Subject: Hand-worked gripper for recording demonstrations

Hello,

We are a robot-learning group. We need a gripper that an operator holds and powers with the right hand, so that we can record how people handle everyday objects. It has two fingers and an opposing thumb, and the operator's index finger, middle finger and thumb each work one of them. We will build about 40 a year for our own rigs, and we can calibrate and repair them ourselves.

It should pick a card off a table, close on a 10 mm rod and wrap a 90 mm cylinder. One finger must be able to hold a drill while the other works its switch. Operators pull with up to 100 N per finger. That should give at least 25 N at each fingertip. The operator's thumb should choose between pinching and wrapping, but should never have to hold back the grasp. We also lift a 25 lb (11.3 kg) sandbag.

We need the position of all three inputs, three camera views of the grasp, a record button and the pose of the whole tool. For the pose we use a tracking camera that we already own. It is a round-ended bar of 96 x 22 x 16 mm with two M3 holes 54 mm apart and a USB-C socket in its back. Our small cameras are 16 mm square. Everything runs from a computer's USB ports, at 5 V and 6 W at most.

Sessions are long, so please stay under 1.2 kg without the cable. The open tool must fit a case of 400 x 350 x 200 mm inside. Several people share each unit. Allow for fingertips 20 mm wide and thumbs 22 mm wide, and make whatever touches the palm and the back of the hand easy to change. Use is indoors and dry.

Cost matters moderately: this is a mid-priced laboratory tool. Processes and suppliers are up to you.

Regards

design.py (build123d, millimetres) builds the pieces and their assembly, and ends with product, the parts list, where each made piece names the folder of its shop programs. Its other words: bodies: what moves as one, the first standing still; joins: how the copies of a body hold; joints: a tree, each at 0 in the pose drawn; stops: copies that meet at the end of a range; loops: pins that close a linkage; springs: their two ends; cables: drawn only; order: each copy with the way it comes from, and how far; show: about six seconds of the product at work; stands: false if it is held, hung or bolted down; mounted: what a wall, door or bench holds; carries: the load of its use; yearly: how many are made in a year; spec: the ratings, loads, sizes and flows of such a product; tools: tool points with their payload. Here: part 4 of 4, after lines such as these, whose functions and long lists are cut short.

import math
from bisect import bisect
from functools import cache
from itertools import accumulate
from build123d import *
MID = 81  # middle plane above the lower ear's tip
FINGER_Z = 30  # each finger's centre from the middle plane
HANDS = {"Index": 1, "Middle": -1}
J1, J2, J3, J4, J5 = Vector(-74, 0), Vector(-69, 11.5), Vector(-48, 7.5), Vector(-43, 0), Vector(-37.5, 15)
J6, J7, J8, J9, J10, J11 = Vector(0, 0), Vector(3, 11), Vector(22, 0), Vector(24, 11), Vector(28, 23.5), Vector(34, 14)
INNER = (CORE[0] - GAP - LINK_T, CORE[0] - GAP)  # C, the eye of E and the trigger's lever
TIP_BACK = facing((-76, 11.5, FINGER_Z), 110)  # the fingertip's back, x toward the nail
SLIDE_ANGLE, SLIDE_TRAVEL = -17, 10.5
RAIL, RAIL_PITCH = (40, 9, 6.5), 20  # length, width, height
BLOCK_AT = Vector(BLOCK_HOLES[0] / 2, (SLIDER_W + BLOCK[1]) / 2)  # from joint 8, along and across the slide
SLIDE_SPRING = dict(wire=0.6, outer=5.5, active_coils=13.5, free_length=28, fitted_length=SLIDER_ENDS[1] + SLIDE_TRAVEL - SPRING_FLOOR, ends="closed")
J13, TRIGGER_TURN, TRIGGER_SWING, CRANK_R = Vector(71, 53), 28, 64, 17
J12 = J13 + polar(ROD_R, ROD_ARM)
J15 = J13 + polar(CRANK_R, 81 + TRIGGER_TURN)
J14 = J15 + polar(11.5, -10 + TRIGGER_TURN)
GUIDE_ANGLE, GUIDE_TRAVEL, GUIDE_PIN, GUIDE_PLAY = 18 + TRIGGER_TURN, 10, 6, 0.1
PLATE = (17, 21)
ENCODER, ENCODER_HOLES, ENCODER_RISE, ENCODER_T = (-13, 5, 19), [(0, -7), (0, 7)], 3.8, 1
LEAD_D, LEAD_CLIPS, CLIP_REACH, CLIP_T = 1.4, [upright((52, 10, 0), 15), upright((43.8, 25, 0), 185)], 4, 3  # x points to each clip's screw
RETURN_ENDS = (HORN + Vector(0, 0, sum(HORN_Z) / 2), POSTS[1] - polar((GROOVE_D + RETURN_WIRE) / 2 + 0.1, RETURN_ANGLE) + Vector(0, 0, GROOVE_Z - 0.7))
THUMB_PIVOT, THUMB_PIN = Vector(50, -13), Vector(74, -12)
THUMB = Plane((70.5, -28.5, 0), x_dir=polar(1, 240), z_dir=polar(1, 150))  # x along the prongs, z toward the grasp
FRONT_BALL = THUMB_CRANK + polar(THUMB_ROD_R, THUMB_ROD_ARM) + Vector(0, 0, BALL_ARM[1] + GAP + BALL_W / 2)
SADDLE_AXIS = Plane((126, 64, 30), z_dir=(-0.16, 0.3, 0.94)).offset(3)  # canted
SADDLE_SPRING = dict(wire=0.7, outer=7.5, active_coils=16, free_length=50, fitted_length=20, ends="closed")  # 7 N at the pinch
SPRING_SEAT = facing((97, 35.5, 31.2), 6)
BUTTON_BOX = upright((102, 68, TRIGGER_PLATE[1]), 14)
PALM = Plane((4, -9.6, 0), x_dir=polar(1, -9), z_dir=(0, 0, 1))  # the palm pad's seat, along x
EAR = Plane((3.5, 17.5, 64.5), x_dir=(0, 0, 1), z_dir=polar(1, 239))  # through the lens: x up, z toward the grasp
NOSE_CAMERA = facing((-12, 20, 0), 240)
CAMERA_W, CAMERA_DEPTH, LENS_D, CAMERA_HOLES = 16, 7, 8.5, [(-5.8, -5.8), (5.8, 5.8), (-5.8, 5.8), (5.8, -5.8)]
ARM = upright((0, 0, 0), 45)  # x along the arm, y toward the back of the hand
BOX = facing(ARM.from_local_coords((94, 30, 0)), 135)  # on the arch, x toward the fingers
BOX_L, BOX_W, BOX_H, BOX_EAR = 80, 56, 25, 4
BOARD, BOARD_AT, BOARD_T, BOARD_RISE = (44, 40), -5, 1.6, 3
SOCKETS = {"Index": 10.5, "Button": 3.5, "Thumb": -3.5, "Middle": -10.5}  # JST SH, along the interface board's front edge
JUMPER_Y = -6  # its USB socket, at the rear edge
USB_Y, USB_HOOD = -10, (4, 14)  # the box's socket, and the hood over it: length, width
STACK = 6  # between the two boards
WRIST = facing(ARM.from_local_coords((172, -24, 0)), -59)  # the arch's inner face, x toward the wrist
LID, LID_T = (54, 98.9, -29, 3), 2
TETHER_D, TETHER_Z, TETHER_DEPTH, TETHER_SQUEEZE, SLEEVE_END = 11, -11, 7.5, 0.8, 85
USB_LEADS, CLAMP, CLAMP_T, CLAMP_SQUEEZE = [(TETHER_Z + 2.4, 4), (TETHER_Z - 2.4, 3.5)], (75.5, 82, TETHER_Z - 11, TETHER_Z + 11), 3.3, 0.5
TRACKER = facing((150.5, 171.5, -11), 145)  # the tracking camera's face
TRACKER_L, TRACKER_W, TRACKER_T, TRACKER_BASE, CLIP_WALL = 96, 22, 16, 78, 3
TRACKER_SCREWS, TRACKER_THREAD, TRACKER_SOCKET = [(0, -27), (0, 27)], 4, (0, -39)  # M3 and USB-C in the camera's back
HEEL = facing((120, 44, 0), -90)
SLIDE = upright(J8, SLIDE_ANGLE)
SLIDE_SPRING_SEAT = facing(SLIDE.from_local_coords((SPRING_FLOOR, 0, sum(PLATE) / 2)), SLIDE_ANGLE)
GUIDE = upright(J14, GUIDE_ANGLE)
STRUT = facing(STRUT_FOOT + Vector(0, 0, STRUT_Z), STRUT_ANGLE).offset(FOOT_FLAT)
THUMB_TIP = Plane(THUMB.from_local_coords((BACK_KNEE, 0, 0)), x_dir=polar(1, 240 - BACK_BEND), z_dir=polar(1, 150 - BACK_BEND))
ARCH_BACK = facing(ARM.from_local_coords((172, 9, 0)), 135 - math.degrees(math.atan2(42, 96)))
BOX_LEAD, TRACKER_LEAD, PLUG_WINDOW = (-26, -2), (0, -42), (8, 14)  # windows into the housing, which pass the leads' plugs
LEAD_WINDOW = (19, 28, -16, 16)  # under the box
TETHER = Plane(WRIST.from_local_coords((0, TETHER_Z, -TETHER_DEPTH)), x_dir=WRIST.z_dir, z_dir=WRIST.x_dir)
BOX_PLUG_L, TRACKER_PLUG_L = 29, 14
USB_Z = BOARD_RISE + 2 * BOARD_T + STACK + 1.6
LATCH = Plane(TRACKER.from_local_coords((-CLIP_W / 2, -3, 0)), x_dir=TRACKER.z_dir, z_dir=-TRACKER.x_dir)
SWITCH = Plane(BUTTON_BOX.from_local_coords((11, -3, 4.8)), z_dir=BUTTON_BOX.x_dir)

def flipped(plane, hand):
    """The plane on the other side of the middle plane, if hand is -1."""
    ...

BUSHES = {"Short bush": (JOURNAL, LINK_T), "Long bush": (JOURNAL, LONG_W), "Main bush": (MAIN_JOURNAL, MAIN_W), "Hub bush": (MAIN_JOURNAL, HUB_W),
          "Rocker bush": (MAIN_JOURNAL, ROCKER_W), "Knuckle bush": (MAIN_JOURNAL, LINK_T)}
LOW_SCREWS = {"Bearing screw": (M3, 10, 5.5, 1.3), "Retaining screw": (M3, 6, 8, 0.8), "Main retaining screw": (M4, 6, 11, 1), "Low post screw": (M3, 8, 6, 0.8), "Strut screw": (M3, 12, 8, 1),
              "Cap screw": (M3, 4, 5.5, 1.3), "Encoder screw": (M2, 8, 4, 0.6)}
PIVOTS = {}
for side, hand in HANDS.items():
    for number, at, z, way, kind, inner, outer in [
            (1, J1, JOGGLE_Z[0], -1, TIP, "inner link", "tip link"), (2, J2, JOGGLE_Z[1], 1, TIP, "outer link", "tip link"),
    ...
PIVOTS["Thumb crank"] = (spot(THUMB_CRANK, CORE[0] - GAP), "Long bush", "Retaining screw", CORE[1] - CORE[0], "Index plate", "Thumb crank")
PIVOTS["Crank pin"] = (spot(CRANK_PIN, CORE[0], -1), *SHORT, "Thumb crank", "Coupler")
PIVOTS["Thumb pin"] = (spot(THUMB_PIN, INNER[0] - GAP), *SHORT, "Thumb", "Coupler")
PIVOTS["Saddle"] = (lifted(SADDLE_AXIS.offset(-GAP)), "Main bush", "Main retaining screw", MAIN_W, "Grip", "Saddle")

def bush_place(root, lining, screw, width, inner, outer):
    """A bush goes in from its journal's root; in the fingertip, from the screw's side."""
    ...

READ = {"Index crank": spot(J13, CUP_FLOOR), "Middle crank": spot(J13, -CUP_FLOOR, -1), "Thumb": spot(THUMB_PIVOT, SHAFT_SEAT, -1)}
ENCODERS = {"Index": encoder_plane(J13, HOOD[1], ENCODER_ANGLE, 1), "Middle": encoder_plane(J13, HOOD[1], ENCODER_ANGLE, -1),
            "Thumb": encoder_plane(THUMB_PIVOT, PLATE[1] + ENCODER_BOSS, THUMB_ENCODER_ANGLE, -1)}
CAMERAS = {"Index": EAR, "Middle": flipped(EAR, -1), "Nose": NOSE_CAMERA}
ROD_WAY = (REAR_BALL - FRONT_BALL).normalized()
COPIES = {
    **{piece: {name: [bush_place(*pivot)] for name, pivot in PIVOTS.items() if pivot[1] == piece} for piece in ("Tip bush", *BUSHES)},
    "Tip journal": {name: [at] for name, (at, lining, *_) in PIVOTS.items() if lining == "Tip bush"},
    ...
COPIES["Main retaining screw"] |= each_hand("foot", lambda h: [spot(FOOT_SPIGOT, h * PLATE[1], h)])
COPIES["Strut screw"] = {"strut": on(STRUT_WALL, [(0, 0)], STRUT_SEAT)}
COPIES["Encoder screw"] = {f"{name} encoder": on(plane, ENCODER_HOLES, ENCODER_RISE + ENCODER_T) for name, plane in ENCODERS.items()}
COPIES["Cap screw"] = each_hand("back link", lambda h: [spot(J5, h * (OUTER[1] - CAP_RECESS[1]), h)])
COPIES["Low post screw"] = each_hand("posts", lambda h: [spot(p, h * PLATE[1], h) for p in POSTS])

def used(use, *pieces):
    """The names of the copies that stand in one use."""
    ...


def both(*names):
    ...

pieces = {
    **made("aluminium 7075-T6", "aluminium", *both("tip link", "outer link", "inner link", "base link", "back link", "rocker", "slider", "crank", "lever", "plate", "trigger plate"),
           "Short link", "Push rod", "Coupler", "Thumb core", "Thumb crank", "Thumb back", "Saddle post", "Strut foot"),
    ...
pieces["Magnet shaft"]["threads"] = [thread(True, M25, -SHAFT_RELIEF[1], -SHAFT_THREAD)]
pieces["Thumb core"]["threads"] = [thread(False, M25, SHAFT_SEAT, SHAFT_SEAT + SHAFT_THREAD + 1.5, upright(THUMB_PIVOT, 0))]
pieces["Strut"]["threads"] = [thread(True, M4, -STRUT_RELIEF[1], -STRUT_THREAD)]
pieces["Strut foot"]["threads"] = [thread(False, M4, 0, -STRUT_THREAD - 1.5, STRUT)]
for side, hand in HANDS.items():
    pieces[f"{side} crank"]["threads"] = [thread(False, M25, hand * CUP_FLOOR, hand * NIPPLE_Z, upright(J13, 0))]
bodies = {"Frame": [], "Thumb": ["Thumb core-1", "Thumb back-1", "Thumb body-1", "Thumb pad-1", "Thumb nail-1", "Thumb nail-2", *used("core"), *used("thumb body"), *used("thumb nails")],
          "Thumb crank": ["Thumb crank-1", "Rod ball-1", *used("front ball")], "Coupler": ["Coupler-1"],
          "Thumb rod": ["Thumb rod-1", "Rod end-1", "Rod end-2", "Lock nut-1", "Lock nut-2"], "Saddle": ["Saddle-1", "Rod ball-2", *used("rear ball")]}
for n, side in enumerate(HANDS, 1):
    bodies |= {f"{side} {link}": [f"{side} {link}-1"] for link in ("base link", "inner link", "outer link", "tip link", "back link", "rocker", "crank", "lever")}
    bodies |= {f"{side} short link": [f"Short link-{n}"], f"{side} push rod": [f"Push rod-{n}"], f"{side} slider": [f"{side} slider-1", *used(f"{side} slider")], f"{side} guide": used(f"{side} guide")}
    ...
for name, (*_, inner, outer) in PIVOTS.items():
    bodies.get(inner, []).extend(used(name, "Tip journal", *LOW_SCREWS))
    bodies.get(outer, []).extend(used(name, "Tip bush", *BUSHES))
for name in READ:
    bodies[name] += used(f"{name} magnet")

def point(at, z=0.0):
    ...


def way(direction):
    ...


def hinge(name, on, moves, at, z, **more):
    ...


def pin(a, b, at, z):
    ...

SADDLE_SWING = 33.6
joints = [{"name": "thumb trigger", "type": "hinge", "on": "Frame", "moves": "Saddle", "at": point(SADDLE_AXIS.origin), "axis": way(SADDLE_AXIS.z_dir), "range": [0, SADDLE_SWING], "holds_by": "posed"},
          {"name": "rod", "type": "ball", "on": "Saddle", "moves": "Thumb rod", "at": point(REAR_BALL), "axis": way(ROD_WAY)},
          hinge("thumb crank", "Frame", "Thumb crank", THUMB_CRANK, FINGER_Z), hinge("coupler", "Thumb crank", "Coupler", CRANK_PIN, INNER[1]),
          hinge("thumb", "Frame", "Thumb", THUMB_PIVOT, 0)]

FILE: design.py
loops = [{"between": ["Thumb rod", "Thumb crank"], "type": "ball", "at": point(FRONT_BALL), "axis": [0, 0, 1]}, pin("Coupler", "Thumb", THUMB_PIN, INNER[0])]
stops = [{"joint": "thumb trigger", "at": 0, "between": ["Thumb core-1", "Index plate-1"]}, {"joint": "thumb trigger", "at": SADDLE_SWING, "between": ["Thumb crank-1", "Index plate-1"]},
         {"joint": "thumb trigger", "at": 0, "between": ["Saddle-1", "Grip-1"]}]
CURL, FULL_CURL = 1, 39  # the slide at the end of the trigger's stroke, and the trigger where a finger that is held open has curled right up
springs = [{"copy": "Saddle spring-1", "from": ["Frame", point(SPRING_SEAT.origin)], "to": ["Saddle", point(SPRING_SEAT.offset(SADDLE_SPRING["fitted_length"]).origin)]}]
for n, (side, hand) in enumerate(HANDS.items(), 1):
    z, s = hand * FINGER_Z, f"{side} "
    joints += [hinge(s + "trigger", "Frame", s + "crank", J13, z, axis=[0, 0, -1], range=[0, TRIGGER_SWING], holds_by="hand", after={s + "slide": CURL}),
               hinge(s + "lever", s + "crank", s + "lever", J15, z), hinge(s + "push rod", s + "crank", s + "push rod", J12, z),
               {"name": s + "guide", "type": "slide", "on": "Frame", "moves": s + "guide", "at": point(J14, z), "axis": way(GUIDE.x_dir), "range": [0, GUIDE_TRAVEL]},
               {"name": s + "slide", "type": "slide", "on": "Frame", "moves": s + "slider", "at": point(SLIDE.from_local_coords(BLOCK_AT), hand * (PLATE[0] - RAIL[2] / 2)), "axis": way(SLIDE.x_dir),
                "range": [0, SLIDE_TRAVEL], "after": {s + "trigger": FULL_CURL}},
               hinge(s + "rocker", s + "slider", s + "rocker", J8, z), hinge(s + "back link", s + "rocker", s + "back link", J10, z),
               hinge(s + "base joint", "Frame", s + "base link", J6, z), hinge(s + "short link", s + "base link", s + "short link", J7, z),
               hinge(s + "middle joint", s + "base link", s + "inner link", J3, z), hinge(s + "outer link", s + "base link", s + "outer link", J4, z),
               hinge(s + "tip joint", s + "inner link", s + "tip link", J1, z)]
    loops += [pin(s + "lever", s + "guide", J14, z), pin(s + "push rod", s + "rocker", J11, z), pin(s + "short link", s + "rocker", J9, z),
              pin(s + "back link", s + "inner link", J5, z), pin(s + "outer link", s + "tip link", J2, z)]
    stops += [{"joint": s + "trigger", "at": 0, "between": [s + "crank-1", s + "trigger plate-1"]}, {"joint": s + "trigger", "at": TRIGGER_SWING, "between": [s + "lever-1", "Grip-1"]}]
    stops += [{"joint": s + "slide", "at": end, "between": [s + "slider-1", s + "plate-1"]} for end in (0, SLIDE_TRAVEL)]
    seat, (horn, groove) = flipped(SLIDE_SPRING_SEAT, hand), (Vector(p.X, p.Y, hand * p.Z) for p in RETURN_ENDS)
    springs += [{"copy": f"Slide spring-{n}", "from": [s + "slider", point(seat.origin)], "to": ["Frame", point(seat.offset(SLIDE_SPRING["fitted_length"]).origin)]},
                {"copy": f"Return spring-{n}", "from": [s + "crank", point(horn)], "to": ["Frame", point(groove)]}]

# Joins

LINK = {**{name: copies[0] for name, copies in bodies.items() if copies}, "Grip": "Grip-1", **{name: f"{name}-1" for name in both("plate", "trigger plate")}}
joins = [[lining, LINK[outer], "press"] for name, (*_, outer) in PIVOTS.items() for lining in used(name, "Tip bush", *BUSHES)]
joins += [[*used(f"{name} magnet"), "glue"] for name in READ]
joins += [[insert, "Grip-1", "press"] for side in HANDS for insert in used(f"{side} deck")]
joins += [["Light pipe-1", "Back box-1", "glue"], ["Light pipe-2", "Back box-1", "glue"], ["Saddle post-1", "Grip-1", "glue"],
          ["Thumb pad-1", "Thumb body-1", "glue"], ["Palm pad-1", "Nose-1", "glue"], ["Record button-1", "Button box-1", "glue"]]
# Double-sided tape, which peels off to change the cushions and to reach the grip's upper screws
joins += [["Palm cushion-1", "Grip-1", "glue"], ["Back cushion-1", "Arch-1", "glue"], ["Button lid-1", "Button box-1", "glue"]]
joins += [["USB plug-1", "Concentrator-1", "press"], ["Short USB plug-1", "Tracking camera-1", "press"]]  # held by their spring contacts and pulled out by hand
for n, side in enumerate(HANDS, 1):
    joins += [[f"Cross pin-{2 * n - 1}", f"{side} base link-1", "press"], [f"Cross pin-{2 * n}", f"{side} tip link-1", "press"],
              [f"Base pad-{n}", f"{side} base backing-1", "glue"], [f"{side} tip pad-1", f"Tip backing-{n}", "glue"]]

# Order of assembly


def put(copies, direction=None, travel=30):
    step = {"put": [copies] if isinstance(copies, str) else copies}
    return step | {"from": way(direction), "travel": travel} if direction else step


def fit(use, *kinds, travel=20):
    """The copies of one use, which go in along their own axis."""
    return [put(used(use, kind), Plane(COPIES[kind][use][0]).z_dir, travel) for kind in kinds or COPIES if use in COPIES[kind]]


def axle(*names):
    return [step for name in names for step in fit(name, *LOW_SCREWS, travel=12)]


def bearings(*names):
    return [put(used(name, PIVOTS[name][1]), -Plane(bush_place(*PIVOTS[name])).z_dir, 10) for name in names]


order = []


def group(name, first, *steps):
    order.append({"group": name, "steps": [put(first), *steps]})
    return f"@{name}"


def link(copy, *pivots):
    return group(copy[:-2].lower() + copy[-2:].replace("-", " "), copy, *bearings(*pivots))


def encoder_steps(name, out):
    n = list(ENCODERS).index(name) + 1
    return [put(f"Encoder mount-{n}", out), put(f"Encoder board-{n}", out), *fit(f"{name} encoder")]


SIDES, COVERS = {}, {}
for n, (side, hand) in enumerate(HANDS.items(), 1):
    s, out, inward, down = f"{side} ", (0, 0, hand), (0, 0, -hand), (0, -1, 0)
    base_pad_ = group(s + "base pad", s + "base backing-1", put(f"Base pad-{n}", down))
    tip_pad_ = group(s + "tip pad", f"Tip backing-{n}", put(s + "tip pad-1", down))
    tip = group(s + "fingertip", s + "tip link-1", *bearings(s + "1", s + "2"), put(used(s + "1", "Tip journal"), out), put(used(s + "2", "Tip journal"), inward),
                put(tip_pad_, (-1, 0, 0)), put(f"Cross pin-{2 * n}", out), put(f"Finger nail-{n}", TIP_BACK.z_dir), *fit(s + "nail"))
    finger = group(s + "finger", link(s + "base link-1", s + "6"), put(link(s + "inner link-1", s + "3", s + "5"), inward), *axle(s + "3"), put(link(s + "outer link-1", s + "4"), out), *axle(s + "4"),
                   put(tip, (-1, 0, 0)), *axle(s + "1", s + "2"), put(link(s + "back link-1", s + "10"), out), *axle(s + "5", s + "back link"), put(link(s + "rocker-1", s + "8"), out), *axle(s + "10"),
                   put(link(f"Short link-{n}", s + "7", s + "9"), out), *axle(s + "7", s + "9"), put(link(f"Push rod-{n}", s + "11", s + "12"), inward), *axle(s + "11"),
                   put(base_pad_, down), put(f"Cross pin-{2 * n - 1}", out))
    slider = group(s + "sprung slider", s + "slider-1", put(f"Slide spring-{n}", SLIDE.x_dir))
    lever = group(s + "trigger lever", s + "lever-1", put(s + "cradle-1", inward), *fit(s + "cradle"), put(used(s + "guide"), out))
    trigger = group(s + "trigger", s + "trigger plate-1", put(link(s + "crank-1", s + "13", s + "15"), inward), *fit(s + "crank magnet"), *encoder_steps(side, out))
    SIDES[side] = group(s + "side", s + "plate-1", *bearings(s + "thumb"), put([f"Slide rail-{n}", f"Slide block-{n}"], inward), *fit(s + "rail"), put(slider, inward, 40), *fit(s + "slider", "Sunk screw M3x6"),
                        put(finger, out), *axle(s + "6", s + "8"), put(trigger, out), *fit(s + "pillars"), *axle(s + "12"), put(lever, inward), *axle(s + "15"))
    level, back = "Upper" if hand > 0 else "Lower", -CAMERAS[side].z_dir
    COVERS[side] = group(f"{level} cover", f"{level} cover-1", put(f"Camera-{n}", back), put(f"{level} ear cap-1", back), *fit(s + "ear"))
UPWARD, DOWNWARD = (0, 0, 1), (0, 0, -1)

nose = group("Nose", "Nose-1", put("Palm post-1", UPWARD, 60), *fit("nose"), put("Camera-3", -NOSE_CAMERA.z_dir, 70), put("Nose cap-1", -NOSE_CAMERA.z_dir, 70), *fit("nose cap", travel=40), put("Palm pad-1", -PALM.y_dir))
thumb = group("Thumb", "Thumb back-1", put(["Thumb nail-1", "Thumb nail-2"], THUMB_TIP.z_dir), put("Thumb body-1", THUMB.x_dir + THUMB.z_dir),
              *fit("thumb body"), *fit("thumb nails"), put("Thumb pad-1", THUMB.x_dir + THUMB.z_dir))
crank = group("Thumb crank and coupler", link("Thumb crank-1", "Thumb crank"), put(link("Coupler-1", "Crank pin", "Thumb pin"), DOWNWARD), *axle("Crank pin"))
rod = group("Thumb rod", "Thumb rod-1", put("Lock nut-1", -ROD_WAY), put("Lock nut-2", ROD_WAY), put(["Rod end-1", "Rod ball-1"], -ROD_WAY), put(["Rod end-2", "Rod ball-2"], ROD_WAY))
grip = group("Grip", "Grip-1", *fit("Index deck"), *fit("Middle deck"), put("Saddle post-1", SADDLE_AXIS.z_dir), put("Strut sleeve-1", -STRUT.z_dir),
             put("Heel-1", -HEEL.z_dir), *fit("heel"), *fit("palm plate"))
arch = group("Arch", "Arch-1", *fit("liner"))
button = group("Button", "Button box-1", put("Record button-1", SWITCH.z_dir))
box = group("Box", "Back box-1", put("Badge-1", BOX.z_dir), *fit("badge"), put(["Light pipe-1", "Light pipe-2"], BOX.y_dir))
hooked = [put(f"Return spring-{n}") | {"in_place": "threaded"} for n in (1, 2)]  # stretched and hooked in at both ends
order += [put(SIDES["Middle"]), put("Strut foot-1", UPWARD), *fit("Middle foot"), put(nose, UPWARD, 80), put("Post-1", UPWARD, 60), *fit("Middle posts"),
          put("Thumb core-1", UPWARD), put(SIDES["Index"], UPWARD, 60), *fit("Index foot"), *fit("Index posts"), *hooked,
          put(thumb, (0, -1, 0), 40), *fit("core"), *fit("Thumb magnet"), *encoder_steps("Thumb", DOWNWARD), *fit("thumb lead"),
          put(crank, UPWARD), *axle("Thumb crank", "Thumb pin"), put("Strut-1", ARM.x_dir), put(grip, ARM.x_dir, 60), *fit("strut"), *fit("Middle grip"),
          put("Saddle spring-1", SPRING_SEAT.z_dir), put(link("Saddle-1", "Saddle"), SADDLE_AXIS.z_dir) | {"turn": {"at": point(SADDLE_AXIS.origin), "axis": way(SADDLE_AXIS.z_dir), "angle": SADDLE_SWING}}, *axle("Saddle"),
          put(button, UPWARD), *fit("Index grip"), put("Button lid-1", UPWARD), put(rod, UPWARD), *fit("front ball"), *fit("rear ball"),
          put(COVERS["Index"], UPWARD), *fit("Index palm"), *fit("Index cover"), put(COVERS["Middle"], DOWNWARD), *fit("Middle palm"), *fit("Middle cover"),
          put(arch, ARM.y_dir, 80), *fit("Index arch"), *fit("Middle arch"),
          put("Interface board-1", BOX.z_dir), put("Concentrator-1", BOX.z_dir), *fit("boards"), put(box, BOX.z_dir), *fit("box front"), *fit("box rear"), put("USB plug-1", -BOX.x_dir, 10),
          put("Camera clip-1", TRACKER.z_dir), *fit("clip"), put("Tracking camera-1", TRACKER.z_dir), *fit("tracker"), put("Camera latch-1", LATCH.z_dir), *fit("latch"),
          put("Short USB plug-1", -TRACKER.z_dir, 10), put("Lead clamp-1", WRIST.z_dir), *fit("lead clamp"),
          put("Tether lid-1", WRIST.z_dir), *fit("lid"), put("Back cushion-1", WRIST.z_dir, 10), put("Palm cushion-1", (0, 1, 0), 10)]

# Cables


def arm(u, v, z):
    return ARM.from_local_coords((u, v, z))


def cable(d, finish, first, last, *points, straight=1):
    """A lead on the frame that passes the points: the straight ones along first, and the end along last."""
    points = [Vector(p) for p in points]
    ways = [first, *((b - p).normalized() + (p - a).normalized() for a, p, b in zip(points, points[1:], points[2:])), last]
    ways[:straight] = [first] * straight
    return {"d": d, "finish": finish, "through": [["Frame", point(p), way(w)] for p, w in zip(points, ways)]}


def to_board(d, finish, first, y, z, *points):
    """A lead that rises through the arch's window to a socket at the boards' front edge."""
    edge, rise = BOARD_AT + BOARD[0] / 2, sum(LEAD_WINDOW[:2]) / 2
    return cable(d, finish, first, -BOX.x_dir, *points, *(BOX.from_local_coords(p) for p in ((rise, y, -6), (rise, y, -3), (edge + 4.6, y, z - 1.9), (edge, y, z))))


def encoder_lead(name, *points):
    plane = ENCODERS[name]
    return to_board(LEAD_D, "black rubber", -plane.x_dir, SOCKETS[name], SOCKET_Z, plane.from_local_coords((ENCODER[0], 0, ENCODER_RISE - 1.5)), *points)


def clamped(n):
    """A USB lead's way through its groove of the clamp and on into the sleeve."""
    z = USB_LEADS[n][0]
    return [WRIST.from_local_coords((x, z, -TETHER_DEPTH)) for x in (CLAMP[0], CLAMP[1], SLEEVE_END)]


SOCKET_Z, CAMERA_Z, BACK = BOARD_RISE + BOARD_T + 1.5, BOARD_RISE + 1.5 * BOARD_T + STACK, -CAMERA_DEPTH - 1.6
# 5 V, 2 x 0.5 A, USB 3: from the host by two ready-made leads in the tether's sleeve, one to the tracking camera and one to the concentrator.
# Their plugs go from the open lid through the arch's two windows; the bar then clamps both leads, and the lid the sleeve.
# 3.3 V, 0.3 A: from the concentrator to the three cameras, each by its micro-coax lead.
# 5 V, 0.1 A: from the concentrator by a four-wire jumper to the interface board, J1.
# 3.3 V, 0.1 A: from the interface board to the three encoders (J2 to J4: 3.3 V, angle, ground). The record button closes J5 by two wires.
# The hand is the only drive, so there is no stop circuit.
cables = [cable(TETHER_D, "black rubber", WRIST.x_dir, (1, 0.38, -0.12), TETHER.offset(SLEEVE_END).origin, TETHER.offset(LID[1]).origin,
                (249, 172, -14), (292, 173.5, -20), (351, 184, -25), (405, 202, -31), straight=2),
          cable(USB_LEADS[0][1], "white plastic", ARM.x_dir, WRIST.x_dir, BOX.from_local_coords((2.5 - BOX_L / 2 - BOX_PLUG_L, USB_Y, USB_Z)), arm(181, 38, -8.5), arm(192, 20, -4.5),
                ARCH_BACK.from_local_coords((*BOX_LEAD, -1)), arm(200, -16, -2), arm(211, -24.5, -3.5), WRIST.from_local_coords((60, -6.5, -TETHER_DEPTH - 1)), *clamped(0)),
          cable(USB_LEADS[1][1], "white plastic", -TRACKER.z_dir, WRIST.x_dir, *(TRACKER.from_local_coords(p) for p in ((*TRACKER_SOCKET, -TRACKER_T - TRACKER_PLUG_L), (0, -35.5, -38), (0, -27, -41.7), (0, -18, TRACKER_LEAD[1] - 0.3))),
                WRIST.from_local_coords((67.5, -16.5, -8.5)), *clamped(1)),
          cable(1.6, "black rubber", -BOX.x_dir, BOX.x_dir, *(BOX.from_local_coords((BOARD_AT - BOARD[0] / 2 - x, y, z)) for x, y, z in ((0, JUMPER_Y, SOCKET_Z), (6.5, JUMPER_Y + 6, 8.5), (0, JUMPER_Y + 12, CAMERA_Z)))),
          *(encoder_lead(side, *((x, y, hand * z) for x, y, z in ((52.5, 55.5, 40.5), (50, 63, 37.9), (47, 68, 31), (43, 65.5, 20))), arm(73, 17, hand * 12)) for side, hand in HANDS.items()),
          encoder_lead("Thumb", *(clip.from_local_coords((0, y, -PLATE[1] - LEAD_D / 2)) for clip, way in zip(LEAD_CLIPS, (1, -1)) for y in (-2.5 * way, 2.5 * way)),
                       (46.8, 35, -23.3), (48, 42, -28), (48.5, 48, -34), (48, 54, -38), (46.8, 63, -37.9), (44.7, 67.3, -31), (41, 64, -20), arm(71, 15, -8)),
          to_board(1.2, "black rubber", -NOSE_CAMERA.z_dir, 0, CAMERA_Z, NOSE_CAMERA.from_local_coords((3, 7, BACK)), (5, 36, 7), (20, 38, 7), (35, 50, 3), arm(70, 17, 0))]
for side, hand in HANDS.items():
    run = [EAR.from_local_coords((-4, 0, BACK)), EAR.from_local_coords((-7.5, 2.3, -15.3)), (18.5, 31.5, 50), (22, 32, 43), (28, 34.5, 40.5), (38, 39.5, 41), (43, 48, 41), (43, 58.5, 40), (42, 65.7, 33), (39.5, 63, 24)]
    cables.append(to_board(1.2, "black rubber", -CAMERAS[side].z_dir, hand * 13.5, CAMERA_Z, *((x, y, hand * z) for x, y, z in run), arm(70.7, 20, hand * 15.3)))
for shift in (-0.7, 0.7):
    run = [BUTTON_BOX.from_local_coords(p) for p in ((4, -3.2, 4.8), (-0.2, -3.2, 8.6), (-1.6, -1.2, 13), (-3.5, 6, 14), (-4, 18, 7), (-4, 26, -6))]
    cables.append(to_board(0.8, "white plastic", -SWITCH.z_dir, SOCKETS["Button"] + shift, SOCKET_Z,
                           *(p + Vector(shift, 0, shift) for p in (*run, arm(122, 13, 16), arm(100, 19, 8), arm(79, 16.5, 4)))))

PINCH, WRAP = 38.8, 46  # of the finger triggers: where the nails meet the thumb's, and where the fingertips begin to curl in


def grasp(thumb, *triggers, seconds):
    fingers = {f"{side} {joint}": value for side, angle in zip(HANDS, triggers) for joint, value in (("trigger", angle), ("slide", CURL * (angle == TRIGGER_SWING)))}
    return {"move": {"thumb trigger": thumb, **fingers}, "seconds": seconds}


product = {
    "name": "Handheld capture gripper",
    "yearly": 40,
    "pieces": pieces,
    "bodies": bodies,
    "joins": joins,
    "joints": joints,
    "loops": loops,
    "stops": stops,
    "springs": springs,
    "cables": cables,
    "tools": [{"on": "Palm pad-1", "at": [15, -38, MID], "payload_kg": 11.3}],
    "carries": [{"on": ["Base pad-1", "Base pad-2"], "newtons": 111, "way": [0, 1, 0]}],
    "spec": {"grams": 900, "volts": 5, "watts": 6, "loads": [{"joint": f"{side} trigger", "newtons": 100} for side in HANDS]},
    "order": order,
    "show": [grasp(SADDLE_SWING, 0, 0, seconds=0.6), grasp(SADDLE_SWING, PINCH, PINCH, seconds=1), grasp(0, 0, 0, seconds=0.9),
             grasp(0, 24, WRAP, seconds=0.8), grasp(0, WRAP, WRAP, seconds=0.35), grasp(0, 24, WRAP, seconds=0.35), grasp(0, WRAP, WRAP, seconds=0.35),
             grasp(0, TRIGGER_SWING, TRIGGER_SWING, seconds=0.6), grasp(0, WRAP, WRAP, seconds=0.4), grasp(0, 0, 0, seconds=0.7)],
    "stands": False,
    "mounted": ["Grip-1"],  # worn on the hand, not bolted down
}
